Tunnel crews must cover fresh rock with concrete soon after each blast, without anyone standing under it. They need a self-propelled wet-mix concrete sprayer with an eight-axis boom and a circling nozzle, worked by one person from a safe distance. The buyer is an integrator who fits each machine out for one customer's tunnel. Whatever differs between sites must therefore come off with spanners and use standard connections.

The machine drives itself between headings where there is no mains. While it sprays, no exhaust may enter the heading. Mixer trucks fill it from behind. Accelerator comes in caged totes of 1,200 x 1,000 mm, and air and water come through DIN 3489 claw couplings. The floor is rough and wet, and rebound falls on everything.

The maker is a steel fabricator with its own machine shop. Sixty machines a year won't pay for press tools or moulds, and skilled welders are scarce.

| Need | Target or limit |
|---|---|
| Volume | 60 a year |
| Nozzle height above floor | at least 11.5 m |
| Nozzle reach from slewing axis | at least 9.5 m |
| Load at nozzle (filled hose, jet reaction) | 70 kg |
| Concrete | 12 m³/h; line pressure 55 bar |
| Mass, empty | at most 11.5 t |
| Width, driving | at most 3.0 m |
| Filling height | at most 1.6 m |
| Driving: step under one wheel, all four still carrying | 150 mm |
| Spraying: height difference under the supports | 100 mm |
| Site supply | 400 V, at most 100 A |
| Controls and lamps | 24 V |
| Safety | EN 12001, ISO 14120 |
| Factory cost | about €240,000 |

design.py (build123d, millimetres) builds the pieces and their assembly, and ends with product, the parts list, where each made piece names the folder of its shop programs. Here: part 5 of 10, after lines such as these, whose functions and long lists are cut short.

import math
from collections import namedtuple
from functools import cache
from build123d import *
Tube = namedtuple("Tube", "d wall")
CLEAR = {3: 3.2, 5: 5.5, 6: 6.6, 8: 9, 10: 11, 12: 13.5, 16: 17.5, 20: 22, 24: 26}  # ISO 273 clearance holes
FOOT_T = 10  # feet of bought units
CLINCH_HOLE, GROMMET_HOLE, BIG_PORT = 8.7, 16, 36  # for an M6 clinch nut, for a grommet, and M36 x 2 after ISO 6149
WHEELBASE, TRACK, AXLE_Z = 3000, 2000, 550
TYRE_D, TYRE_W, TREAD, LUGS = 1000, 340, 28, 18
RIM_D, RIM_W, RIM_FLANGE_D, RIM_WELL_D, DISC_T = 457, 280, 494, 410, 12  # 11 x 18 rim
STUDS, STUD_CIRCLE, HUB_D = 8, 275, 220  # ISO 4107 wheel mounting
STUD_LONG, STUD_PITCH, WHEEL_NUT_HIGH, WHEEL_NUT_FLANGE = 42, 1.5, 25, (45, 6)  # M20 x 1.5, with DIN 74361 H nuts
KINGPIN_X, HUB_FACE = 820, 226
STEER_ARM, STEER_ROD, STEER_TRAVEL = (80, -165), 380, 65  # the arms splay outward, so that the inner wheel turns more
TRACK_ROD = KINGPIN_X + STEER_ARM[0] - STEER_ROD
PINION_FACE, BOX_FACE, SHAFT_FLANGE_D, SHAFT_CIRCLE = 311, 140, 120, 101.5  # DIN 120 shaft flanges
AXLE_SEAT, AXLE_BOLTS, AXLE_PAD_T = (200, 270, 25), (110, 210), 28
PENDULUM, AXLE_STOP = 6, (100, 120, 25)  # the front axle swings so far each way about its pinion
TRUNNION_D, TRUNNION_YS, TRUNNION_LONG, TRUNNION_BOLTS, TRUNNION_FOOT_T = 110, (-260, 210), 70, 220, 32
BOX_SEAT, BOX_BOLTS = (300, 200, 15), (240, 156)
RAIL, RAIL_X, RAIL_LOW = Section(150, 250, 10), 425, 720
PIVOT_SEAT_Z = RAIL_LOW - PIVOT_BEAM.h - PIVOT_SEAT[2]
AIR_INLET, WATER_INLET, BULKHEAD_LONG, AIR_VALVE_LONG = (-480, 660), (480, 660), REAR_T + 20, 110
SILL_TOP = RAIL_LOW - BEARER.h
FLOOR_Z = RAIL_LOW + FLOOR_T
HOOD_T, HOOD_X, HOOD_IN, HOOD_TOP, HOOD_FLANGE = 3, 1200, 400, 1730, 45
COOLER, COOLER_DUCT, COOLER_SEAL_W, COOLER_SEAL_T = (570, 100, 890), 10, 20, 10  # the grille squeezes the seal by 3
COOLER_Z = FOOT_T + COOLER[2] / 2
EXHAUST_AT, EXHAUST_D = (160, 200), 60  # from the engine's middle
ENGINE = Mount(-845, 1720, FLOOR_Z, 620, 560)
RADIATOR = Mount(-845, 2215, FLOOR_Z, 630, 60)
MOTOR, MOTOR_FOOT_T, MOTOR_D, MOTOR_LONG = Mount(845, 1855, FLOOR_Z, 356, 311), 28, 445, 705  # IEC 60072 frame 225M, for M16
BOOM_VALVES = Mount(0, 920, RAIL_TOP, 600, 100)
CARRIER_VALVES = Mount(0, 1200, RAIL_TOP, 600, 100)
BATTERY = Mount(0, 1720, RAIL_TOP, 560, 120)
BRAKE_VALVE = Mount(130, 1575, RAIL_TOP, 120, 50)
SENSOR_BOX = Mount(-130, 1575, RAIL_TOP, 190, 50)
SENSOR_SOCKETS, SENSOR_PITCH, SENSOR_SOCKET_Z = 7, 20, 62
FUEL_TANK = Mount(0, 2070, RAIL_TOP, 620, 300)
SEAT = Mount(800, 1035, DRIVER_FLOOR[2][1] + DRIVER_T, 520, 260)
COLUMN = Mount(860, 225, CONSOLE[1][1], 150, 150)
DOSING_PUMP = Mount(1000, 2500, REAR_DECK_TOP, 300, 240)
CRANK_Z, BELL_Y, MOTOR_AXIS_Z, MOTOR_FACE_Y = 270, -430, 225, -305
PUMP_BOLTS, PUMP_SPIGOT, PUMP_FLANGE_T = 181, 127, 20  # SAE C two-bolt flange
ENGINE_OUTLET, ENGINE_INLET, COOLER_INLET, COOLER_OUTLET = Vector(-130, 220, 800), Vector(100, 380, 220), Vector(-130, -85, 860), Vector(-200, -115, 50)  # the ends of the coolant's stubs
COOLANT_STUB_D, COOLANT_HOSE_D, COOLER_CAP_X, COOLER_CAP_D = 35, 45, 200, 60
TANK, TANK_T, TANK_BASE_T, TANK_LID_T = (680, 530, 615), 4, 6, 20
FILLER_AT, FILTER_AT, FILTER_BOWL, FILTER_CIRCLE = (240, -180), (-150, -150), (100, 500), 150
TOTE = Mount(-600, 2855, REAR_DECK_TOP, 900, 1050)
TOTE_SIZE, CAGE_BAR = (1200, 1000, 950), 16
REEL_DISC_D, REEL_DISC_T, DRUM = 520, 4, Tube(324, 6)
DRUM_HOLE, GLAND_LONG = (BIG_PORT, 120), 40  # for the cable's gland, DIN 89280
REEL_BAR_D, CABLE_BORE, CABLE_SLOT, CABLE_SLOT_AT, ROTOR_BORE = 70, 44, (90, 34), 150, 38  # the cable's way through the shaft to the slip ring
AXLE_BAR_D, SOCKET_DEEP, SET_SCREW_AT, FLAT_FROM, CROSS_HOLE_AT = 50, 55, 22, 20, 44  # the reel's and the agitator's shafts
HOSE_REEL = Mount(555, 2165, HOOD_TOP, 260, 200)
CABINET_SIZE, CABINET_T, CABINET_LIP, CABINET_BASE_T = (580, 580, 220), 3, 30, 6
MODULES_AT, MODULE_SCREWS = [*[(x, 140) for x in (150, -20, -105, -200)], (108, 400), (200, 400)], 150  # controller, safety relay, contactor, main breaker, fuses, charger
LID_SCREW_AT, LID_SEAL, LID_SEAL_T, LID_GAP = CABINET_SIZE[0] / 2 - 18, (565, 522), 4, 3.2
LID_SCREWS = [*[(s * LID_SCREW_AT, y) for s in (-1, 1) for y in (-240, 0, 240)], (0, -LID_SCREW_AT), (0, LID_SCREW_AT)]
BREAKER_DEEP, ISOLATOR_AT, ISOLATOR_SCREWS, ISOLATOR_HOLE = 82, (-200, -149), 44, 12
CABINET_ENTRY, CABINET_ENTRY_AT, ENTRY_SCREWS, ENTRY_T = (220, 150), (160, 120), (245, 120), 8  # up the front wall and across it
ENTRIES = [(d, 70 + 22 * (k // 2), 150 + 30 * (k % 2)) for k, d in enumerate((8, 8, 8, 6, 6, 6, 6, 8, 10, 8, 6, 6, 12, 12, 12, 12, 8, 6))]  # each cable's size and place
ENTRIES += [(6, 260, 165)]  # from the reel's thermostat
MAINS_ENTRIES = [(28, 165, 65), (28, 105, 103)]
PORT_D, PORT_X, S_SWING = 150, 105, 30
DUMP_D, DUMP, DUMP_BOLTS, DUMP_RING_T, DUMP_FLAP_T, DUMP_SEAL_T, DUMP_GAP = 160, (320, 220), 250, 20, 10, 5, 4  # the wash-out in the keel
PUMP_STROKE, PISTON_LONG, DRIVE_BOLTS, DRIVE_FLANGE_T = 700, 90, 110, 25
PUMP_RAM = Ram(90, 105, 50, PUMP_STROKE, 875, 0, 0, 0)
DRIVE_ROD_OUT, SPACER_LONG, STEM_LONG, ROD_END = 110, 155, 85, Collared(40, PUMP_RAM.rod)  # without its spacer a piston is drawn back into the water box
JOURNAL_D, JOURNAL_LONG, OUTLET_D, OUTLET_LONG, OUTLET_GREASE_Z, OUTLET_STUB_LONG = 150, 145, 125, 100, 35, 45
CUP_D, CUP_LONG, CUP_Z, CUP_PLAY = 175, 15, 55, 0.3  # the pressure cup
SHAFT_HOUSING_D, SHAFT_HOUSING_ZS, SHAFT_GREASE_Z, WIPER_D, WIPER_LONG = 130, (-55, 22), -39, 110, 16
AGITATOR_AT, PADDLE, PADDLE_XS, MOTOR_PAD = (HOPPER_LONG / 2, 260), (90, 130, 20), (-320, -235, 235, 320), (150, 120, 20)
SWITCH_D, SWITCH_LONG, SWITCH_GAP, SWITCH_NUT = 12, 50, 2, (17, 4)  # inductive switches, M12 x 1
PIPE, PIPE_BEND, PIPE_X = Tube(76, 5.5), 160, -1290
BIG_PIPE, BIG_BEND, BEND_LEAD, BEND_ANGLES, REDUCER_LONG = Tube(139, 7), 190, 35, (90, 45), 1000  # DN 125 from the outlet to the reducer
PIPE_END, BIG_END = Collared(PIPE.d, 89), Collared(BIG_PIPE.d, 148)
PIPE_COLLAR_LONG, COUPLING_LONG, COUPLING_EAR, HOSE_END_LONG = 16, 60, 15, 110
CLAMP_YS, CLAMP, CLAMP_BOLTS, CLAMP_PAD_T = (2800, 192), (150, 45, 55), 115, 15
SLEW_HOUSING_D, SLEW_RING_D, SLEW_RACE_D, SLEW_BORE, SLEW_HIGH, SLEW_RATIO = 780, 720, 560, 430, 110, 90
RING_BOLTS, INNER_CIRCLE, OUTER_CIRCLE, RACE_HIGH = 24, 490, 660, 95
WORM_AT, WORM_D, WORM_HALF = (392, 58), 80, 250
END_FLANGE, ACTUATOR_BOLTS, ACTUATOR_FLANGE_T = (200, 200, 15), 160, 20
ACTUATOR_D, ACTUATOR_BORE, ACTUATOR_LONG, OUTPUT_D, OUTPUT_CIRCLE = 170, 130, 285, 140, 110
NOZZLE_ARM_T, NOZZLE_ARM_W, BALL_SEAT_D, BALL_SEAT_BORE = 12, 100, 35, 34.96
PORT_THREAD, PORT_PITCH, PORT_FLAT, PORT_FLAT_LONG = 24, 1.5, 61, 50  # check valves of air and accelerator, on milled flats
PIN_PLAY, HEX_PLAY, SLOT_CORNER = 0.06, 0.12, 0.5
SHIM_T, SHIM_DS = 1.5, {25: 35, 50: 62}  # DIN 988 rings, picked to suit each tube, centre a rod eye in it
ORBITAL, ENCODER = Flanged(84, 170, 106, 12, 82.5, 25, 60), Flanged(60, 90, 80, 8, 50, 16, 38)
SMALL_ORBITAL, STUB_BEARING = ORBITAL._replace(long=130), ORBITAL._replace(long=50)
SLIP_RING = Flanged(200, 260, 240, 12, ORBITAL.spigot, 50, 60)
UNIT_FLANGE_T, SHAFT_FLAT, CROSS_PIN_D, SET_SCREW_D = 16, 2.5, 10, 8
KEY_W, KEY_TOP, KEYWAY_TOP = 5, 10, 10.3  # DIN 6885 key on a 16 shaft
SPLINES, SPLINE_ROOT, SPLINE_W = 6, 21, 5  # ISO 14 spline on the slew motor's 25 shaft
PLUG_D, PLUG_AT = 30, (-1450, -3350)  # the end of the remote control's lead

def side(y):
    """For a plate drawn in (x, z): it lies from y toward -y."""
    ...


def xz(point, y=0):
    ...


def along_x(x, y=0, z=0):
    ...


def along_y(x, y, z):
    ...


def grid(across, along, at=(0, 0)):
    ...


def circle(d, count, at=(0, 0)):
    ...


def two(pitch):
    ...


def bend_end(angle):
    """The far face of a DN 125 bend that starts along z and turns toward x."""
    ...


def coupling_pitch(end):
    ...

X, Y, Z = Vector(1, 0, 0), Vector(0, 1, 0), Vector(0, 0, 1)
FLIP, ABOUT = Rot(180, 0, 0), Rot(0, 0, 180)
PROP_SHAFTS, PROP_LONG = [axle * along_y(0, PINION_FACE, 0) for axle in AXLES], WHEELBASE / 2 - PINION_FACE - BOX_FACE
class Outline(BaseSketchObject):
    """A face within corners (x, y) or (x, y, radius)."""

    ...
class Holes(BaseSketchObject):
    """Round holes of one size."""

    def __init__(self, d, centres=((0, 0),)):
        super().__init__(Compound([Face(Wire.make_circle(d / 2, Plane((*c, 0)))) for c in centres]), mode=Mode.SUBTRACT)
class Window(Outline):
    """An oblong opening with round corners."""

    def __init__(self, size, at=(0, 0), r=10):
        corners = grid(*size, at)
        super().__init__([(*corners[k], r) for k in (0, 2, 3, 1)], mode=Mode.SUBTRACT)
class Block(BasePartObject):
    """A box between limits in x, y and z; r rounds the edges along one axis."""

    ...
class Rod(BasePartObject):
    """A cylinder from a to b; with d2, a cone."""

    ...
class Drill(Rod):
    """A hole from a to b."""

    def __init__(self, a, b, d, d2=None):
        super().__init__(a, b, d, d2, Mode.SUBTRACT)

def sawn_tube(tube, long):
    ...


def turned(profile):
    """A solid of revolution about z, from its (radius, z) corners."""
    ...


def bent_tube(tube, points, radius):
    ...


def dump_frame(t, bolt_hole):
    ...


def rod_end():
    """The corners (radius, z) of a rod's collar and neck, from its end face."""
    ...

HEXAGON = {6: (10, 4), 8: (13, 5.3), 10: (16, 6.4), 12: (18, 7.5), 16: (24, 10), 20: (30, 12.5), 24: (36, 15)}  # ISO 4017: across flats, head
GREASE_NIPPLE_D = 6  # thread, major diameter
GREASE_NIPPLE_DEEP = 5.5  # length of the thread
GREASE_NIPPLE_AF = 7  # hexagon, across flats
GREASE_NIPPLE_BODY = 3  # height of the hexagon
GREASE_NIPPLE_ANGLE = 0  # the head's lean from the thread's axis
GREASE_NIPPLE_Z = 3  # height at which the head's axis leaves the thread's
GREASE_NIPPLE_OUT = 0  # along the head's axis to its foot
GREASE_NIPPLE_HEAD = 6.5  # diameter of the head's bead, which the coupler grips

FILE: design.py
def make_grease_nipple_nipple():
    lean = math.radians(GREASE_NIPPLE_ANGLE)
    along = (math.sin(lean), 0, math.cos(lean))
    with BuildPart() as nipple:
        Cylinder(GREASE_NIPPLE_D / 2, GREASE_NIPPLE_DEEP, align=(Align.CENTER, Align.CENTER, Align.MAX))
        chamfer(nipple.edges().group_by(Axis.Z)[0], 0.6)
        with BuildSketch():
            RegularPolygon(GREASE_NIPPLE_AF / 2, 6, major_radius=False, rotation=30)  # a flat faces +x
        extrude(amount=GREASE_NIPPLE_BODY)
        with BuildSketch(Plane(origin=(0, 0, GREASE_NIPPLE_Z), x_dir=(along[2], 0, -along[0]), z_dir=(0, -1, 0))):  # half the head
            f = GREASE_NIPPLE_OUT
            Polygon((0, 0), (3, 0), (3, f), (2.45, f + 1.4), (2.45, f + 2.8), (GREASE_NIPPLE_HEAD / 2, f + 3.8), (GREASE_NIPPLE_HEAD / 2, f + 4.9), (1.6, f + 7.5), (0, f + 7.5), align=None)
        revolve(axis=Axis((0, 0, GREASE_NIPPLE_Z), along))
        with Locations(Plane(origin=(0, 0, GREASE_NIPPLE_Z), x_dir=(along[2], 0, -along[0]), z_dir=along).offset(GREASE_NIPPLE_OUT + 7.5)):
            Cylinder(1, 1, mode=Mode.SUBTRACT)
            with Locations((0, 0, -0.9)):
                Sphere(0.9)  # the ball that closes it
        with Locations((0, 0, -GREASE_NIPPLE_DEEP)):
            Cylinder(1.25, GREASE_NIPPLE_DEEP + GREASE_NIPPLE_Z, align=(Align.CENTER, Align.CENTER, Align.MIN), mode=Mode.SUBTRACT)
    return nipple.part


@cache
def make_o_ring(bore, cord):
    with BuildPart() as ring:
        Torus((bore + cord) / 2, cord / 2)
    return ring.part


@cache
def make_flat_seal(d, bore, t):
    return sawn_tube(Tube(d, (d - bore) / 2), t)


@cache
def make_agitator_seal():
    """Two lips, with a lantern between them that the pad's nipple fills with grease."""
    shaft, r, long = ORBITAL.shaft / 2, (ORBITAL.spigot + 0.5) / 2, MOTOR_PAD[2] - 4.5
    with BuildPart() as seal:
        add(turned([(shaft, 0), (r, 0), (r, 7), (r - 3, 7), (r - 3, 13), (r, 13), (r, long), (shaft, long), (shaft, 13), (shaft + 4, 13), (shaft + 4, 5), (shaft, 5)]))
        Drill((0, -r, 10), (0, r, 10), 3)
    return seal.part


def make_wiper(shaft_d, d):
    shaft, r = shaft_d / 2, d / 2
    return turned([(shaft, 0), (r, 0), (r, WIPER_LONG), (r - 4, WIPER_LONG), (r - 6, 7), (shaft + 6, 7), (shaft + 3, WIPER_LONG), (shaft - 0.4, WIPER_LONG)])


def make_pressure_cup():
    """It opens toward +z, where the concrete spreads its lips."""
    shaft, r = JOURNAL_D / 2, CUP_D / 2
    return turned([(shaft, 0), (r, 0), (r + 0.3, CUP_LONG), (r - 3, CUP_LONG), (r - 4, 7), (shaft + 4, 7), (shaft + 3, CUP_LONG), (shaft - 0.4, CUP_LONG)])


def make_cooler_seal():
    with BuildPart() as seal:
        with BuildSketch():
            RectangleRounded(*COOLER[::2], 15)
            Window([v - 2 * COOLER_SEAL_W for v in COOLER[::2]])
        extrude(amount=COOLER_SEAL_T)
    return seal.part


def make_lid_seal():
    with BuildPart() as seal:
        with BuildSketch():
            RectangleRounded(LID_SEAL[0], LID_SEAL[0], 10)
            Window((LID_SEAL[1], LID_SEAL[1]), r=5)
            Holes(CLEAR[6], LID_SCREWS)
        extrude(amount=LID_SEAL_T)
    return seal.part


def make_dump_seal():
    return dump_frame(DUMP_SEAL_T, CLEAR[16])


@cache
def make_drain_plug():
    with BuildPart() as plug:
        with BuildSketch():
            RegularPolygon(19 / 2, 6, major_radius=False)
        extrude(amount=12)
        Rod((0, 0, 0), (0, 0, 4), 25)
        Rod((0, 0, 0), (0, 0, -14), 20)
    return plug.part


def make_cable_gland():
    return turned([(14, -12), (BIG_PORT / 2, -12), (BIG_PORT / 2, 0), (25, 0), (25, 10), (22, 10), (22, GLAND_LONG, 5), (14, GLAND_LONG)])


@cache
def make_door_knob():
    return turned([(3, 0), (9, 0), (9, 12), (18, 16, 3), (18, 28, 6), (0, 28), (0, 12), (3, 12)])


def make_reflector():
    return turned([(0, 0), (35, 0), (35, 7, 4), (0, 7)])


@cache
def make_clinch_nut():
    return turned([(3, -0.9), (CLINCH_HOLE / 2, -0.9), (CLINCH_HOLE / 2, 0), (5.5, 0), (5.5, 4), (3, 4)])


def make_ball_seat():
    """GE 20 spherical plain bearing, ISO 12240-1."""
    with BuildPart() as ring:
        Cylinder(BALL_SEAT_D / 2, 12)
        Sphere(14.53, mode=Mode.SUBTRACT)
    return ring.part


def make_ball():
    with BuildPart() as ring:
        Sphere(14.5)
        Box(30, 30, 16, mode=Mode.INTERSECT)
        Hole(20 / 2)
    return ring.part


@cache
def make_coupling_half(end):
    """Its groove takes the collars of both ends."""
    r, pitch = end.collar / 2 + 13.5, coupling_pitch(end)
    with BuildPart() as half:
        Cylinder(r, COUPLING_LONG)
        Block(pitch + 28, 2 * COUPLING_EAR, 40, r=8, axis=Axis.Y)
        Block(2 * pitch, (-pitch, 0.5), COUPLING_LONG, mode=Mode.SUBTRACT)
        Hole(end.neck / 2)
        Cylinder(end.collar / 2, 2 * PIPE_COLLAR_LONG, mode=Mode.SUBTRACT)
        with Locations(two(pitch)):
            Drill((0, 0, 0), (0, COUPLING_EAR, 0), CLEAR[10])
    return half.part


def make_pipe_bend(angle):
    knee = BEND_LEAD + BIG_BEND * math.tan(math.radians(angle / 2))
    with BuildPart() as bend:
        add(bent_tube(BIG_PIPE, [Vector(), Z * knee, bend_end(angle).position], BIG_BEND))
        with Locations(Pos(), bend_end(angle) * FLIP):
            add(sawn_tube(Tube(BIG_END.collar, BIG_PIPE.wall), PIPE_COLLAR_LONG))
    return bend.part


def make_reducer():
    big, small = [[(bore / 2, BEND_LEAD), (bore / 2, 0), (end.collar / 2, 0), (end.collar / 2, PIPE_COLLAR_LONG), (end.neck / 2, PIPE_COLLAR_LONG), (end.neck / 2, BEND_LEAD)] for bore, end in ((OUTLET_D, BIG_END), (PIPE.d - 2 * PIPE.wall, PIPE_END))]
    return turned([*big, *[(r, REDUCER_LONG - z) for r, z in reversed(small)]])


@cache
def make_hose_end():
    bore, collar, neck = PIPE.d / 2 - PIPE.wall, PIPE_END.collar / 2, PIPE.d / 2
    return turned([(bore, 0), (collar, 0), (collar, PIPE_COLLAR_LONG), (neck, PIPE_COLLAR_LONG), (neck, 35), (46, 35), (46, HOSE_END_LONG), (bore, HOSE_END_LONG)])


@cache
def make_claw_coupling():
    return turned([(14, -BULKHEAD_LONG), (BIG_PORT / 2, -BULKHEAD_LONG), (BIG_PORT / 2, 0), (25, 0), (25, 25), (32, 30), (32, 50), (14, 50)])


def make_air_valve():
    """Its union nut takes the coupling's stem. The solenoid stands toward +x and the pressure switch toward -x."""
    with BuildPart() as valve:
        Rod((0, 0, 0), (0, 0, AIR_VALVE_LONG), 55)
        Block(80, 80, (25, AIR_VALVE_LONG - 25), r=12)
        Rod((0, 0, AIR_VALVE_LONG / 2), (100, 0, AIR_VALVE_LONG / 2), 40)
        Rod((0, 0, AIR_VALVE_LONG / 2), (-85, 0, AIR_VALVE_LONG / 2), 27)
        Drill((0, 0, 0), (0, 0, AIR_VALVE_LONG), 28)
        Drill((0, 0, 0), (0, 0, 24), BIG_PORT)
    return valve.part


@cache
def make_lock_nut():
    with BuildPart() as nut:
        with BuildSketch():
            RegularPolygon(HEXAGON[10][0] / 2, 6, major_radius=False)
        extrude(amount=8.4)
        Rod((0, 0, 8.4), (0, 0, 11.4), 15, 12.8)
        Hole(10 / 2)
    return nut.part


@cache
def make_grommet(wall):
    r = GROMMET_HOLE / 2
    return turned([(r - 2, -2), (r + 2, -2), (r + 2, 0), (r, 0), (r, wall), (r + 0.8, wall), (r - 0.5, wall + 3), (r - 2, wall + 3)])


@cache
def make_clamp_half(d, gap=0):
    """DIN 3015-2; the line lies along y. On a pipe the halves stand apart, on a hose they close."""
    with BuildPart() as half:
        Block(CLAMP[0], CLAMP[1], (gap / 2, CLAMP[2]), r=6)
        Drill((0, -CLAMP[1], 0), (0, CLAMP[1], 0), d)
        with Locations(two(CLAMP_BOLTS)):
            Drill((0, 0, 0), (0, 0, CLAMP[2]), CLEAR[10])
    return half.part


@cache
def make_check_valve():
    return turned([(8, -14), (PORT_THREAD / 2, -14), (PORT_THREAD / 2, 0), (20, 0), (20, 50), (14, 52), (14, 70), (8, 70)])


# ---------------------------------------------------------------- bought hydraulics


def ram_neck(ram):
    return ram.pin + 20


def ram_port_z(ram):
    return ram.tube / 2 + 0.45 * ram.valve * ram.bore


@cache
def make_barrel(ram):
    """The base pin lies along y at the origin. The holding valve stands on +z, with both ports toward the base."""
    neck, end = ram_neck(ram), ram.closed - ram_neck(ram) - ram.bare
    floor, gland, port = neck + 0.35 * ram.bore, end - 0.65 * ram.bore, ram_port_z(ram)
    with BuildPart() as barrel:
        Rod((neck, 0, 0), (end, 0, 0), ram.tube)
        chamfer(barrel.edges().filter_by(GeomType.CIRCLE), 3)
        Rod((0, -ram.base_eye / 2, 0), (0, ram.base_eye / 2, 0), 1.8 * ram.pin)
        Block((0, neck), 0.6 * ram.bore, 1.4 * ram.pin)
        Block((neck + 10, neck + 100), 0.8 * ram.bore, (0, ram.tube / 2 + ram.valve * ram.bore))
        Rod((neck + 100, 0, ram.tube / 2 + 4), (gland, 0, ram.tube / 2 + 4), 12)
        Drill((floor, 0, 0), (gland, 0, 0), ram.bore)
        Drill((gland, 0, 0), (end, 0, 0), ram.rod + 0.1)
        Drill((0, -ram.base_eye, 0), (0, ram.base_eye, 0), ram.pin)
        with Locations([(0, s * 11, port) for s in (-1, 1)]):
            Rod((neck + 2, 0, 0), (neck + 10, 0, 0), 14)
    return barrel.part


@cache
def make_ram_rod(ram):
    """Its pin lies along y at the origin, the piston toward -x."""
    tail = ram_neck(ram) + 0.35 * ram.bore - ram.closed
    piston = ram.closed - 2 * ram_neck(ram) - ram.bare - ram.bore - ram.stroke  # with its stop tube
    with BuildPart() as rod:
        Rod((tail, 0, 0), (tail + piston, 0, 0), ram.bore - 0.1)
        Rod((tail, 0, 0), (-ram.pin - 14, 0, 0), ram.rod)
        Rod((-ram.pin - 14, 0, 0), (0, 0, 0), min(ram.rod, 1.1 * ram.pin))
        Rod((0, -ram.rod_eye / 2, 0), (0, ram.rod_eye / 2, 0), 1.8 * ram.pin)
        Drill((0, -ram.rod_eye, 0), (0, ram.rod_eye, 0), ram.pin)
    return rod.part


@cache
def make_eye_shim(pin):
    return sawn_tube(Tube(SHIM_DS[pin], (SHIM_DS[pin] - pin) / 2), SHIM_T)


@cache
def make_pump_barrel():
    """Flanged at its gland, which faces -z."""
    with BuildPart() as barrel:
        Block(150, 150, (0, DRIVE_FLANGE_T), r=15)
        Rod((0, 0, -10), (0, 0, 0), PUMP_RAM.bore)
        Rod((0, 0, 0), (0, 0, PUMP_RAM.closed), PUMP_RAM.tube)
        with Locations(two(40)):
            Rod((0, 0, PUMP_RAM.closed), (0, 0, PUMP_RAM.closed + 15), 28)
        Drill((0, 0, 70), (0, 0, 130 + PUMP_STROKE), PUMP_RAM.bore)
        Drill((0, 0, -10), (0, 0, 70), PUMP_RAM.rod + 0.1)
        with Locations(grid(DRIVE_BOLTS, DRIVE_BOLTS)):
            Drill((0, 0, 0), (0, 0, DRIVE_FLANGE_T), CLEAR[16])
    return barrel.part


@cache
def make_pump_rod():
    with BuildPart() as rod:
        add(turned([*[(r, z - DRIVE_ROD_OUT) for r, z in rod_end()], (PUMP_RAM.rod / 2, 70 + PUMP_STROKE), (0, 70 + PUMP_STROKE)]))
        Rod((0, 0, 70 + PUMP_STROKE), (0, 0, 130 + PUMP_STROKE), PUMP_RAM.bore - 0.1)
    return rod.part


@cache
def make_piston_cup():
    r = PORT_D / 2 - 0.1
    return turned([(11, 0), (r, 0), (r, 25), (r - 4, 30), (r - 4, 55), (r, 60), (r, PISTON_LONG), (r - 10, PISTON_LONG), (35, 30), (11, 30)])


def unit_bearing_d(unit):
    return max(0.6 * unit.body, unit.shaft + 14)


@cache
def make_flanged_case(unit):
    """Orbital motor, slip ring, encoder or bearing: it seats on z = 0, with the shaft toward -z."""
    with BuildPart() as case:
        with BuildSketch():
            Ellipse(unit.pitch / 2 + 1.2 * unit.screw, unit.body / 2 + 4)
            Holes(CLEAR[unit.screw], two(unit.pitch))
        extrude(amount=UNIT_FLANGE_T)
        Rod((0, 0, -6), (0, 0, 0), unit.spigot)
        Rod((0, 0, 0), (0, 0, unit.long), unit.body)
        Block(0.6 * unit.body, (0, unit.body / 2 + 8), (unit.long / 2, unit.long - 5))
        Drill((0, 0, -6), (0, 0, 10), unit.shaft + 0.1)
        Drill((0, 0, 10), (0, 0, 40), unit_bearing_d(unit))
    return case.part


@cache
def make_flanged_shaft(unit):
    """The encoder's has a key and the others a flat; the motors' have a cross hole, and the slip ring's is hollow."""
    with BuildPart() as shaft:
        Rod((0, 0, -unit.shaft_long), (0, 0, 11), unit.shaft - 0.04)
        Rod((0, 0, 10.1), (0, 0, 39.9), unit_bearing_d(unit) - 0.2)
        if unit == ENCODER:
            Block(KEY_W - PIN_PLAY, (0, KEY_TOP), (1 - unit.shaft_long, 21 - unit.shaft_long))
        else:
            Block(unit.shaft, (unit.shaft / 2 - SHAFT_FLAT, unit.shaft), (-unit.shaft_long, -FLAT_FROM), mode=Mode.SUBTRACT)
        if unit in (ORBITAL, SMALL_ORBITAL):
            Drill((-unit.shaft, 0, -CROSS_HOLE_AT), (unit.shaft, 0, -CROSS_HOLE_AT), CROSS_PIN_D)
        if unit == SLIP_RING:
            Drill((0, 0, -unit.shaft_long), (0, 0, 20), ROTOR_BORE)
    return shaft.part


def spline(play):
    with BuildPart() as teeth:
        with BuildSketch(Plane.XY.offset(-FLAT_FROM)):
            with PolarLocations(SPLINE_ROOT / 2, SPLINES):
                Rectangle(2 * SPLINE_W, SPLINE_W - play)
            Circle((ORBITAL.shaft - play) / 2, mode=Mode.INTERSECT)
            Circle((SPLINE_ROOT - play) / 2)
        extrude(amount=FLAT_FROM - ORBITAL.shaft_long)
    return teeth.part


def make_splined_shaft():
    with BuildPart() as shaft:
        Rod((0, 0, -FLAT_FROM), (0, 0, 11), ORBITAL.shaft - 0.04)
        Rod((0, 0, 10.1), (0, 0, 39.9), unit_bearing_d(ORBITAL) - 0.2)
        add(spline(0.04))
    return shaft.part


@cache
def make_spring_pin():
    with BuildPart() as pin:
        Cylinder(CROSS_PIN_D / 2, AXLE_BAR_D)
        Hole(3)
        Block(1, (0, CROSS_PIN_D), AXLE_BAR_D, mode=Mode.SUBTRACT)
    return pin.part


@cache
def make_actuator():
    with BuildPart() as case:
        Block(*END_FLANGE[:2], (0, ACTUATOR_FLANGE_T), r=15)
        Rod((0, 0, 0), (0, 0, ACTUATOR_LONG - 23), ACTUATOR_D)
        Rod((0, 0, ACTUATOR_LONG - 70), (0, 0, ACTUATOR_LONG - 30), ACTUATOR_D + 16)
        Block(70, (0, ACTUATOR_D / 2 + 50), (70, 190), r=6)  # holding valve
        Drill((0, 0, 30), (0, 0, ACTUATOR_LONG), 80.1)
        Drill((0, 0, 30), (0, 0, 200), ACTUATOR_BORE)
        with Locations(grid(ACTUATOR_BOLTS, ACTUATOR_BOLTS)):
            Drill((0, 0, 0), (0, 0, ACTUATOR_FLANGE_T), CLEAR[12])
    return case.part


@cache
def make_actuator_shaft():
    with BuildPart() as shaft:
        Rod((0, 0, 30.1), (0, 0, 199.9), ACTUATOR_BORE - 0.2)
        Rod((0, 0, 199), (0, 0, ACTUATOR_LONG), 80)
        Rod((0, 0, ACTUATOR_LONG - 22), (0, 0, ACTUATOR_LONG), OUTPUT_D)
        with Locations(circle(OUTPUT_CIRCLE, 6)):
            Drill((0, 0, ACTUATOR_LONG), (0, 0, ACTUATOR_LONG - 22), 12)
    return shaft.part


def make_slew_housing():
    """The fixed inner race, with the casing of wheel and worm."""
    with BuildPart() as housing:
        Rod((0, 0, 0), (0, 0, 75), SLEW_HOUSING_D)
        Rod((-WORM_HALF, *WORM_AT), (WORM_HALF, *WORM_AT), 112)
        Block((-WORM_HALF, 25 - WORM_HALF), (WORM_AT[0] - 70, WORM_AT[0] + 70), (0, 116))
        Drill((0, 0, 14), (0, 0, 120), SLEW_RING_D + 1)
        Rod((0, 0, 0), (0, 0, RACE_HIGH), SLEW_RACE_D)
        Rod((0, 0, 45), (0, 0, 65), SLEW_RACE_D + 20)  # the row of balls
        Drill((0, 0, 0), (0, 0, RACE_HIGH), SLEW_BORE)
        Drill((-WORM_HALF, *WORM_AT), (WORM_HALF - 20, *WORM_AT), WORM_D + 0.2)
        Drill((-WORM_HALF, *WORM_AT), (8 - WORM_HALF, *WORM_AT), ORBITAL.spigot + 0.1)
        with Locations(circle(INNER_CIRCLE, RING_BOLTS)):
            Drill((0, 0, 0), (0, 0, RACE_HIGH), CLEAR[16])
        with Locations([(-WORM_HALF, WORM_AT[0] + y, WORM_AT[1]) for y, _ in two(ORBITAL.pitch)]):
            Drill((0, 0, 0), (25, 0, 0), ORBITAL.screw)
        with Locations(along_x(WORM_HALF, *WORM_AT)):
            Drill((0, 0, 0), (0, 0, -20), ENCODER.spigot + 0.1)
            with Locations(two(ENCODER.pitch)):
                Drill((0, 0, 0), (0, 0, -16), ENCODER.screw)
    return housing.part


def make_slew_ring():
    with BuildPart() as ring:
        Rod((0, 0, 15), (0, 0, SLEW_HIGH), SLEW_RING_D)
        with Locations((0, 0, WORM_AT[1])):
            Torus(WORM_AT[0], WORM_D / 2 + 0.4, mode=Mode.SUBTRACT)  # the worm wheel's throat
        Drill((0, 0, 0), (0, 0, SLEW_HIGH), SLEW_RACE_D + 0.4)
        Drill((0, 0, 44.9), (0, 0, 65.1), SLEW_RACE_D + 20.4)
        with Locations(circle(OUTER_CIRCLE, RING_BOLTS)):
            Drill((0, 0, SLEW_HIGH), (0, 0, SLEW_HIGH - 35), 16)
    return ring.part


def make_slew_worm():
    """In the place of its motor. One end takes the motor's spline, the other the encoder's keyed shaft."""
    encoder = (-2 * WORM_HALF, ENCODER.shaft_long + 2 - 2 * WORM_HALF)
    with BuildPart() as worm:
        Rod((0, 0, -13), (0, 0, 20.1 - 2 * WORM_HALF), WORM_D)
        add(spline(0), mode=Mode.SUBTRACT)
        Drill((0, 0, 0), (0, 0, -FLAT_FROM - 1), ORBITAL.shaft + 1)
        Drill((0, 0, -ORBITAL.shaft_long), (0, 0, -ORBITAL.shaft_long - 4), ORBITAL.shaft + 1)
        Drill((0, 0, encoder[0]), (0, 0, encoder[1]), ENCODER.shaft)
        Block(KEY_W, (0, KEYWAY_TOP), encoder, mode=Mode.SUBTRACT)
    return worm.part


def feet(mount, screw=10, rim=20):
    """Two flat feet across a unit, with its bolt holes."""
    with Locations([(0, s * mount.along / 2) for s in (-1, 1)]):
        Block(mount.across + 2 * rim, 2 * rim, (0, FOOT_T), r=5)
        with Locations(two(mount.across)):
            Drill((0, 0, 0), (0, 0, FOOT_T), CLEAR[screw])


VALVE_PITCH, VALVE_PORTS, VALVE_HIGH, SECTIONS = 40, 44, 130, {BOOM_VALVES: 9, CARRIER_VALVES: 11}


def make_valve_bank(sections):
    with BuildPart() as bank:
        feet(BOOM_VALVES)
        Block(sections * VALVE_PITCH + 70, 120, (FOOT_T, VALVE_HIGH - 25))
        with GridLocations(VALVE_PITCH, 0, sections, 1):
            Block(VALVE_PITCH - 3, 130, (FOOT_T + 5, VALVE_HIGH - 12))
            Rod((0, -105, 60), (0, 105, 60), 36)  # solenoids
            with GridLocations(0, VALVE_PORTS, 1, 2):
                Rod((0, 0, 60), (0, 0, VALVE_HIGH), 22)
    return bank.part


def make_oil_pump(long):
    with BuildPart() as pump:
        with BuildSketch():
            Ellipse(PUMP_BOLTS / 2 + 20, 75)
            Holes(CLEAR[16], two(PUMP_BOLTS))
        extrude(amount=PUMP_FLANGE_T)
        Rod((0, 0, -10), (0, 0, 0), PUMP_SPIGOT - 0.1)
        Rod((0, 0, -50), (0, 0, 0), 32)
        Block(130, 170, (PUMP_FLANGE_T, 0.55 * long), r=30)
        Block(110, 140, (0.55 * long, long), r=30)
        Block(70, (0, 115), (60, 0.45 * long), r=8)
    return pump.part


def make_return_filter():
    """Its bowl lets the oil out well below the surface."""
    bowl, deep, flange = FILTER_BOWL[0] / 2, FILTER_BOWL[1], FILTER_CIRCLE / 2 + 13
    with BuildPart() as unit:
        add(turned([(0, -deep), (bowl, -deep, 15), (bowl, 0), (flange, 0), (flange, FOOT_T), (55, FOOT_T), (55, 42, 4), (0, 42)]))
        with Locations(circle(FILTER_CIRCLE, 4)):
            Drill((0, 0, 0), (0, 0, FOOT_T), CLEAR[8])
    return unit.part


def make_brake_valve():
    with BuildPart() as block:
        feet(BRAKE_VALVE)
        Block(80, 80, (FOOT_T, 80), r=5)
        Rod((-15, 0, 80), (-15, 0, 145), 38)  # solenoid
    return block.part


def make_filler_cap():
    return turned([(0, -220), (3, -220), (3, -TANK_LID_T), (BIG_PORT / 2, -TANK_LID_T), (BIG_PORT / 2, 0), (24, 0), (24, 15), (40, 15), (40, 45, 10), (0, 45)])


# ---------------------------------------------------------------- bought running gear


def make_axle(swings):
    """Along x; the pinion points to +y, the steering cylinder lies toward -y. It has either trunnions and bump pads or two feet."""
    top, steer_y = RAIL_LOW - (AXLE_STOP if swings else AXLE_SEAT)[2] - AXLE_Z, STEER_ARM[1]
    with BuildPart() as axle:
        Rod((-140, 0, 0), (140, 0, 0), 290)
        fillet(axle.edges().filter_by(GeomType.CIRCLE), 60)
        Block(2 * KINGPIN_X - 240, 140, 150, r=25, axis=Axis.X)
        Block(300, (steer_y, 0), 60)
        Rod((-230, steer_y, 0), (230, steer_y, 0), 90)
        if swings:
            for s, y in zip((-1, 1), TRUNNION_YS):
                Rod((0, 0, 0), (0, y - s * (TRUNNION_LONG / 2 + 0.1), 0), TRUNNION_D + 20)
                Rod((0, 0, 0), (0, y + s * (TRUNNION_LONG / 2 + 5), 0), TRUNNION_D - 0.1)
        else:
            Rod((0, 60, 0), (0, PINION_FACE - 21, 0), 150, 110)
        for s in (-1, 1):
            if swings:
                with Locations(Rot(0, s * PENDULUM, 0) * Pos(s * RAIL_X, 0)):
                    Block(80, 80, (80, top))
            else:
                with Locations((s * RAIL_X, 0)):
                    Block(120, 120, (60, top))
                    Block(*AXLE_SEAT[:2], (top - AXLE_PAD_T, top), r=10)
                    with Locations(grid(*AXLE_BOLTS)):
                        Drill((0, 0, top - AXLE_PAD_T), (0, 0, top), CLEAR[20])
            with Locations((s * KINGPIN_X, 0)):
                Block((-s * 140, s * 45), 100, 270, r=30)
                Block((-s * 80, s * 50), 110, 190, mode=Mode.SUBTRACT)
                Drill((0, 0, -135), (0, 0, 135), 50.1)
        Drill((-KINGPIN_X, 0, 0), (KINGPIN_X, 0, 0), 48.1)
        Drill((-60, 0, 0), (60, 0, 0), 220)
        Drill((0, 0, 0), (0, PINION_FACE, 0), 50.1)
        Drill((-230, steer_y, 0), (230, steer_y, 0), 40.1)
        Drill((-STEER_TRAVEL - 25, steer_y, 0), (STEER_TRAVEL + 25, steer_y, 0), 70)
    return axle.part


@cache
def make_trunnion_support():
    top = PIVOT_SEAT_Z - AXLE_Z
    with BuildPart() as support:
        Block(160, TRUNNION_LONG, (-80, top), r=50, axis=Axis.Y)
        Block(TRUNNION_BOLTS + 60, TRUNNION_LONG, (top - TRUNNION_FOOT_T, top), r=10)
        Drill((0, -TRUNNION_LONG, 0), (0, TRUNNION_LONG, 0), TRUNNION_D)
        with Locations(two(TRUNNION_BOLTS)):
            Drill((0, 0, 0), (0, 0, top), CLEAR[20])
    return support.part


@cache
def make_differential():
    with BuildPart() as shaft:
        Rod((27 - KINGPIN_X, 0, 0), (KINGPIN_X - 27, 0, 0), 48)
        with Locations(two(2 * KINGPIN_X)):
            Sphere(35.4, rotation=(0, 90, 0), mode=Mode.SUBTRACT)
        Rod((-59.9, 0, 0), (-26, 0, 0), 210)
        Rod((-26, 0, 0), (59.9, 0, 0), 120)
    return shaft.part


def shaft_flange(y, s):
    """A tapped flange whose face lies at y and looks toward s."""
    Rod((0, y - s * 20, 0), (0, y, 0), SHAFT_FLANGE_D)
    for p in circle(SHAFT_CIRCLE, 4):
        Drill(xz(p, y - s * 20), xz(p, y), 10)


@cache
def make_pinion():
    with BuildPart() as shaft:
        Rod((0, 70, 0), (0, PINION_FACE, 0), 50)
        shaft_flange(PINION_FACE, 1)
    return shaft.part


@cache
def make_knuckle():
    with BuildPart() as knuckle:
        Cylinder(50, 189.8)
        Cylinder(25, 270)
        Rod((0, 0, 0), (70, 0, 0), 130)
        Rod((70, 0, 0), (HUB_FACE - 25.2, 0, 0), 260)  # wet disc brake
        with BuildSketch():
            x, y = STEER_ARM
            Outline([(5, 0), (x + 24, 0), (x + 24, y - 24, 22), (x - 24, y - 24, 22), (5, -75)])
            Holes(25.1, [STEER_ARM])
        extrude(amount=15, both=True)
        Block((-70, 4), 130, 76, mode=Mode.SUBTRACT)
        Drill((0, 0, 0), (37, 0, 0), 74)
        Drill((0, 0, 0), (HUB_FACE, 0, 0), 50.2)
    return knuckle.part


@cache
def make_hub():
    with BuildPart() as hub:
        Rod((HUB_FACE, 0, 0), (HUB_FACE + 115, 0, 0), HUB_D)  # planetary gear
        fillet(hub.edges().sort_by(Axis.X)[-1], 20)
        Rod((HUB_FACE - 25, 0, 0), (HUB_FACE, 0, 0), 330)
        Rod((0, 0, 0), (HUB_FACE, 0, 0), 50)
        Sphere(35, rotation=(0, 90, 0))  # constant velocity joint
        for p in circle(STUD_CIRCLE, STUDS):
            Rod((HUB_FACE, *p), (HUB_FACE + STUD_LONG, *p), 20)
    return hub.part


@cache
def make_steering_rod():
    with BuildPart() as rod:
        Rod((40 - STEER_ROD, 0, 0), (STEER_ROD - 40, 0, 0), 40)
        Rod((-25, 0, 0), (25, 0, 0), 69.9)
        for s in (-1, 1):
            Block((s * (STEER_ROD - 45), s * (STEER_ROD + 24)), 48, 30, r=15)
            Drill((s * STEER_ROD, 0, -15), (s * STEER_ROD, 0, 15), 25.1)
    return rod.part


@cache
def make_track_rod():
    with BuildPart() as rod:
        Rod((-90, 0, 0), (90 - TRACK_ROD, 0, 0), 32)
        for x, s in ((0, -1), (-TRACK_ROD, 1)):
            Block((x - s * 22, x + s * 100), 44, 54, r=15)
            Block((x - s * 22, x + s * 80), 44, 30.4, mode=Mode.SUBTRACT)
            Rod((x, 0, -20), (x, 0, 20), 25)
    return rod.part


@cache
def make_rim():
    seat, flange, well, half, disc = RIM_D / 2, RIM_FLANGE_D / 2, RIM_WELL_D / 2, RIM_W / 2, KINGPIN_X + HUB_FACE - TRACK / 2
    outside = [(well, 70), (seat, 90), (seat, half), (flange, half), (flange, half + 12, 5), (seat - 7, half + 12, 10), (seat - 7, 94), (well - 7, 74)]
    web = [(well - 7, disc + DISC_T), (HUB_D / 2 + 0.5, disc + DISC_T), (HUB_D / 2 + 0.5, disc), (well - 7, disc)]
    with BuildPart() as rim:
        add(turned([*outside, *web, *[(p[0], -p[1], *p[2:]) for p in reversed(outside)]]))
        with Locations(circle(STUD_CIRCLE, STUDS)):
            Drill((0, 0, disc), (0, 0, disc + DISC_T), CLEAR[20])
    return rim.part


@cache
def make_tyre():
    seat, crown, half, bead = RIM_D / 2, TYRE_D / 2 - TREAD, TYRE_W / 2, RIM_W / 2
    wall = [(crown - 22, half - 35, 40), (350, half - 18, 150), (seat + 25, bead - 28), (seat, bead - 28), (seat, bead), (seat + 25, bead), (350, half + 4, 200), (crown, half - 14, 55)]
    with BuildPart() as tyre:
        for s in (-1, 1):
            with PolarLocations(crown - 10, LUGS, start_angle=s * 90 / LUGS), Locations(Pos(0, 0, s * 88) * Rot(s * 32, 0, 0)):
                Box(100, 52, 220)
        add(turned([(crown - 60, half - 22), (crown - 60, half - 3), (TYRE_D / 2 - 10, half - 6, 30), (TYRE_D / 2, 0, 1200), (TYRE_D / 2 - 10, 6 - half, 30), (crown - 60, 3 - half), (crown - 60, 22 - half), (crown - 10, 50 - half), (crown - 10, half - 50)]), mode=Mode.INTERSECT)
        add(turned([*wall, *[(p[0], -p[1], *p[2:]) for p in reversed(wall)]]))
    return tyre.part


def make_travel_gearbox():
    top = SILL_TOP - BOX_SEAT[2] - AXLE_Z
    with BuildPart() as case:
        Block((-100, 330), 110, (-110, top - 15), r=50, axis=Axis.Y)
        Block(*BOX_SEAT[:2], (top - 15, top), r=10)
        Rod((0, 21 - BOX_FACE, 0), (0, BOX_FACE - 21, 0), 100)
        Rod((230, -55, -20), (230, -330, -20), 150)  # hydrostatic motor
        Drill((0, -BOX_FACE, 0), (0, BOX_FACE, 0), 50.1)
        with Locations(grid(*BOX_BOLTS)):
            Drill((0, 0, top - 15), (0, 0, top), CLEAR[12])
    return case.part


def make_gearbox_shaft():
    with BuildPart() as shaft:
        Rod((0, -BOX_FACE, 0), (0, BOX_FACE, 0), 50)
        for s in (-1, 1):
            shaft_flange(s * BOX_FACE, s)
    return shaft.part


@cache
def make_propeller_shaft():
    end = [(0, 0), (SHAFT_FLANGE_D / 2, 0), (SHAFT_FLANGE_D / 2, 10), (28, 10), (28, 35), (38, 45), (38, 105), (30, 120)]
    with BuildPart() as shaft:
        add(turned([*end, *[(r, PROP_LONG - z) for r, z in reversed(end)]]))
        with Locations(circle(SHAFT_CIRCLE, 4)):
            Drill((0, 0, 0), (0, 0, PROP_LONG), CLEAR[10])
    return shaft.part


# ---------------------------------------------------------------- bought power units and fittings


def pump_seat(y, z):
    """The SAE C pad of engine and motor, looking toward -y."""
    Drill((0, y, z), (0, y + 12, z), PUMP_SPIGOT)
    Drill((0, y, z), (0, y + 52, z), 32.1)
    for x, _ in two(PUMP_BOLTS):
        Drill((x, y, z), (x, y + 30, z), 16)

def make_engine():
    with BuildPart() as engine:
        feet(ENGINE)
        with Locations(grid(ENGINE.across - 170, ENGINE.along)):
            Rod((0, 0, FOOT_T), (0, 0, 70), 80)  # rubber mounts
        with Locations([(0, s * ENGINE.along / 2) for s in (-1, 1)]):
            Block(520, 70, (70, 190), r=30, axis=Axis.Y)
        Block(240, 520, (40, 180), r=40)  # sump
        Block(340, 660, (170, 560), r=30)  # crankcase
        Block(260, 640, (560, 680), r=20)  # head
        Block(190, 600, (680, 750), r=30, axis=Axis.Y)  # rocker cover
        Rod((0, -330, CRANK_Z), (0, BELL_Y, CRANK_Z), 440, 380)  # flywheel housing
        Rod((0, 330, 520), (0, 400, 520), 110)
        Rod((0, 390, 520), (0, 425, 520), 460)  # fan
        Rod((-205, 130, 480), (-205, 320, 480), 140)  # alternator
        Rod((205, -330, 300), (205, -110, 300), 110)  # starter
        Rod((-195, -100, 300), (-195, -100, 460), 100)  # oil filter
        Rod((-160, -260, 790), (-160, 120, 790), 190)  # air cleaner
        Rod((EXHAUST_AT[0], -200, 780), (EXHAUST_AT[0], 280, 780), 180)  # silencer
        Rod((*EXHAUST_AT, 780), (*EXHAUST_AT, HOOD_TOP - FLOOR_Z + 40), EXHAUST_D)
        with Locations(ENGINE_OUTLET):
            Rod((0, -50, -200), (0, -50, 30), 60)  # thermostat housing
            Rod((0, -50, 0), (0, 0, 0), COOLANT_STUB_D)
        with Locations(ENGINE_INLET):
            Rod((40, -80, 0), (40, 25, 0), 50)  # to the water pump
            Rod((40, 0, 0), (0, 0, 0), COOLANT_STUB_D)
        pump_seat(BELL_Y, CRANK_Z)
    return engine.part


def make_radiator():
    with BuildPart() as cooler:
        feet(RADIATOR)
        with Locations((0, 0, COOLER_Z)):
            Block(COOLER[0], (-COOLER[1] / 2, COOLER[1] / 2 + COOLER_DUCT), COOLER[2], r=15, axis=Axis.Y)
            Block(COOLER[0] - 2 * COOLER_SEAL_W, (COOLER[1] / 2, COOLER[1]), COOLER[2] - 2 * COOLER_SEAL_W, mode=Mode.SUBTRACT)
            with GridLocations(52, COOLER[1], 10, 2):
                Box(40, 16, 720, mode=Mode.SUBTRACT)
        Rod(COOLER_INLET, COOLER_INLET + Y * 40, COOLANT_STUB_D)
        with Locations(COOLER_OUTLET):
            Rod((-40, 70, 0), (-40, -25, 0), 50)
            Rod((-40, 0, 0), (0, 0, 0), COOLANT_STUB_D)
        with Locations((COOLER_CAP_X, 0, HOOD_TOP - FLOOR_Z)):  # the filler neck reaches through the hood's roof
            Rod((0, 0, -110), (0, 0, 0), 40)
            Rod((0, 0, -5), (0, 0, 15), COOLER_CAP_D)
    return cooler.part


def make_electric_motor():
    with BuildPart() as motor:
        Block(MOTOR.across + 80, MOTOR.along + 60, (0, MOTOR_FOOT_T), r=10)
        Block(MOTOR.across - 70, MOTOR.along + 40, (0, 120))
        with Locations(grid(MOTOR.across, MOTOR.along)):
            Drill((0, 0, 0), (0, 0, MOTOR_FOOT_T), 18.5)
        with Locations(along_y(0, MOTOR_FACE_Y, MOTOR_AXIS_Z)):
            Rod((0, 0, 0), (0, 0, 80), 300, 400)
            Rod((0, 0, 80), (0, 0, 550), 400)
            Rod((0, 0, 550), (0, 0, MOTOR_LONG), MOTOR_D)  # fan cowl
            with PolarLocations(200, 16):
                Block(MOTOR_D - 400, 8, (90, 540))
        Block(200, (-160, 40), (400, 545), r=15)  # terminal box
        pump_seat(MOTOR_FACE_Y, MOTOR_AXIS_Z)
    return motor.part


def make_battery():
    with BuildPart() as battery:
        feet(BATTERY)
        Block(510, 190, (FOOT_T, 220), r=8)
        with Locations(two(420)):
            Rod((0, 0, 220), (0, 0, 240), 18)
    return battery.part


def make_fuel_tank():
    with BuildPart() as tank:
        feet(FUEL_TANK)
        Block(570, 400, (FOOT_T, 450), r=50)
        Rod((150, 0, 450), (150, 0, 500), 90)
    return tank.part


def make_dosing_pump():
    with BuildPart() as pump:
        feet(DOSING_PUMP)
        Block(200, 260, (FOOT_T, 90))
        Rod((20, 0, 200), (110, 0, 200), 280)  # hose race
        Rod((-120, 0, 200), (20, 0, 200), 120)  # motor
        Rod((-60, 95, 90), (-60, 95, 330), 70)  # pulse damper
    return pump.part


def make_tote():
    long, wide, high = TOTE_SIZE
    with BuildPart() as bottle:
        Block(long - 2 * CAGE_BAR, wide - 2 * CAGE_BAR, (FOOT_T, high - 10))
        fillet(bottle.edges(), 70)
        add(offset(bottle.part, amount=-3, mode=Mode.PRIVATE), mode=Mode.SUBTRACT)
        Rod((0, 0, high - 20), (0, 0, high + 25), 170)
        Drill((0, 0, high - 20), (0, 0, high + 25), 40)  # for the suction hose
    return bottle.part


def make_tote_cage():
    long, wide, high = TOTE_SIZE
    with BuildPart() as cage:
        Block(long, wide + 20, (0, FOOT_T), r=85)
        feet(TOTE)
        with BuildSketch(*[Plane.XY.offset(high - CAGE_BAR - k * 220) for k in range(5)]):
            RectangleRounded(long, wide, 85)
            RectangleRounded(long - 2 * CAGE_BAR, wide - 2 * CAGE_BAR, 85 - CAGE_BAR, mode=Mode.SUBTRACT)
        extrude(amount=CAGE_BAR)
        with BuildSketch():
            with GridLocations(190, wide - CAGE_BAR, 6, 2):
                Rectangle(CAGE_BAR, CAGE_BAR)
            with GridLocations(long - CAGE_BAR, 200, 2, 5):
                Rectangle(CAGE_BAR, CAGE_BAR)
        extrude(amount=high)
    return cage.part


def make_cable_coil():
    turns = [(REEL_DISC_D / 2 - 10 - 12 * (k % 2), 2 + 17 * k) for k in range(25)]
    with BuildPart() as coil:
        add(turned([(DRUM.d / 2, turns[0][1]), *turns, (DRUM.d / 2, turns[-1][1])]))
        Drill((0, 0, DRUM_HOLE[1]), (-DRUM.d / 2 - GLAND_LONG, 0, DRUM_HOLE[1]), 52)  # the turns lie round the gland
    return coil.part


def make_hose_reel():
    with BuildPart() as reel:
        feet(HOSE_REEL, 6, 15)
        Block(220, HOSE_REEL.along, (FOOT_T, 30))
        with Locations(two(210)):
            Block(10, 120, (FOOT_T, 420))
        Rod((-105, 0, 380), (105, 0, 380), 40)
        Rod((-70, 0, 380), (70, 0, 380), 330)
        with Locations(two(150)):
            Rod((-6, 0, 380), (6, 0, 380), 450)
    return reel.part


def make_seat():
    with BuildPart() as seat:
        feet(SEAT)
        Block(340, 320, (FOOT_T, 90), r=30)
        Block(460, (-270, 170), (90, 190), r=40, axis=Axis.X)
        with Locations(Pos(0, 110, 160) * Rot(-6, 0, 0)):
            Block(430, 90, (0, 470), r=80, axis=Axis.Y)
    return seat.part


def make_steering_column():
    with BuildPart() as column:
        feet(COLUMN, rim=15)
        Block(100, 150, (FOOT_T, 130), r=15)
        with Locations(Pos(0, 0, 100) * Rot(-35, 0, 0)):
            Rod((0, 0, 0), (0, 0, 440), 60)
            with Locations((0, 0, 430)):
                Torus(170, 15)
                with PolarLocations(85, 3):
                    Box(170, 30, 12)
    return column.part


@cache
def make_lamp(wide, high, deep):
    """It screws in by a hollow M12 stem and shines along z."""
    with BuildPart() as lamp:
        Block(wide, high, (0, deep), r=12)
        Block(wide - 24, high - 24, (deep - 8, deep), r=6, mode=Mode.SUBTRACT)
        Rod((0, 0, 0), (0, 0, -10), 12)
    return lamp.part


@cache
def make_lens(wide, high, deep):
    with BuildPart() as lens:
        Block(wide - 24, high - 24, (deep - 8, deep - 2), r=6)
    return lens.part


HEADLAMP_SIZE, INDICATOR_SIZE, WORK_LAMP_SIZE, WORK_LAMP_Z = (150, 110, 45), (100, 110, 35), (170, 160, 45), 105


@cache
def make_work_lamp():
    """It stands on its stem and shines toward -y."""
    wide, high, deep = WORK_LAMP_SIZE
    with BuildPart() as lamp:
        Rod((0, 0, -10), (0, 0, 0), 12)
        Rod((0, 0, 0), (0, 0, 30), 36)
        with Locations(side(0) * Pos(0, WORK_LAMP_Z)):
            Block(wide, high, (-30, deep), r=12)
            Block(wide - 24, high - 24, (deep - 8, deep), r=6, mode=Mode.SUBTRACT)
    return lamp.part


def make_remote_socket():
    with BuildPart() as socket:
        Block(110, 110, (0, 60), r=12)
        Rod((0, -55, 30), (0, -110, 30), 36)
        Rod((0, 0, 0), (0, 0, -10), 12)
    return socket.part


@cache
def make_stop_box():
    with BuildPart() as box:
        Block(68, 68, (0, 55), r=8)
        Rod((0, 0, 0), (0, 0, -10), 12)
    return box.part


@cache
def make_stop_button():
    return turned([(0, 55), (12, 55), (12, 75), (20, 75), (20, 90, 8), (0, 90)])


def make_remote_control():
    with BuildPart() as remote:
        Block(320, 200, (0, 110), r=25)
        with Locations(two(230)):
            Rod((0, 0, 110), (0, 0, 140), 60, 20)
            Rod((0, 0, 140), (0, 0, 200), 20, 32)
        Rod((0, -45, 110), (0, -45, 140), 40)  # stop button
        with Locations((0, 45)), GridLocations(36, 0, 4, 1):
            Rod((0, 0, 110), (0, 0, 130), 12)
    return remote.part


def make_lead_plug():
    return turned([(0, 0), (8, 0), (PLUG_D / 2, 25), (PLUG_D / 2, 80), (0, 80)])


def make_entry_plate():
    with BuildPart() as entry:
        with BuildSketch():
            with Locations(CABINET_ENTRY_AT):
                RectangleRounded(ENTRY_SCREWS[0] + 25, CABINET_ENTRY[1] + 24, 10)
            Holes(CLEAR[6], grid(*ENTRY_SCREWS, CABINET_ENTRY_AT))
            for d, *at in ENTRIES + MAINS_ENTRIES:
                Holes(d, [at])
        extrude(amount=-ENTRY_T)
    return entry.part


def make_module(wide, deep):
    """An electric unit on a plate with two screw holes."""
    with BuildPart() as module:
        Block(wide, MODULE_SCREWS + 20, (0, 5), r=4)
        Block(wide, MODULE_SCREWS - 30, (5, deep), r=4)
        with GridLocations(0, MODULE_SCREWS, 1, 2):
            Drill((0, 0, 0), (0, 0, 5), CLEAR[6])
    return module.part


def make_isolator_handle():
    """It stands on the lid, and its shaft reaches down to the main breaker."""
    with BuildPart() as handle:
        Block(65, 65, (0, 16), r=8)
        Rod((0, 0, 16), (0, 0, 24), 50)
        Block(14, 66, (24, 44), r=5)
        Block(6, 6, (BREAKER_DEEP - CABINET_SIZE[2] - LID_GAP, 0))
        with GridLocations(0, ISOLATOR_SCREWS, 1, 2):
            Drill((0, 0, 0), (0, 0, 12), 6)
    return handle.part


def make_sensor_box():
    with BuildPart() as box:
        feet(SENSOR_BOX)
        Block(150, 70, (FOOT_T, 50), r=6)
        with GridLocations(SENSOR_PITCH, 0, SENSOR_SOCKETS, 1):
            Rod((0, 0, 50), (0, 0, SENSOR_SOCKET_Z), 14)  # M12 sockets
    return box.part


@cache
def make_proximity_switch():
    """It senses toward -z."""
    return turned([(0, 0), (SWITCH_D / 2, 0), (SWITCH_D / 2, SWITCH_LONG - 10), (4, SWITCH_LONG - 10), (4, SWITCH_LONG), (0, SWITCH_LONG)])
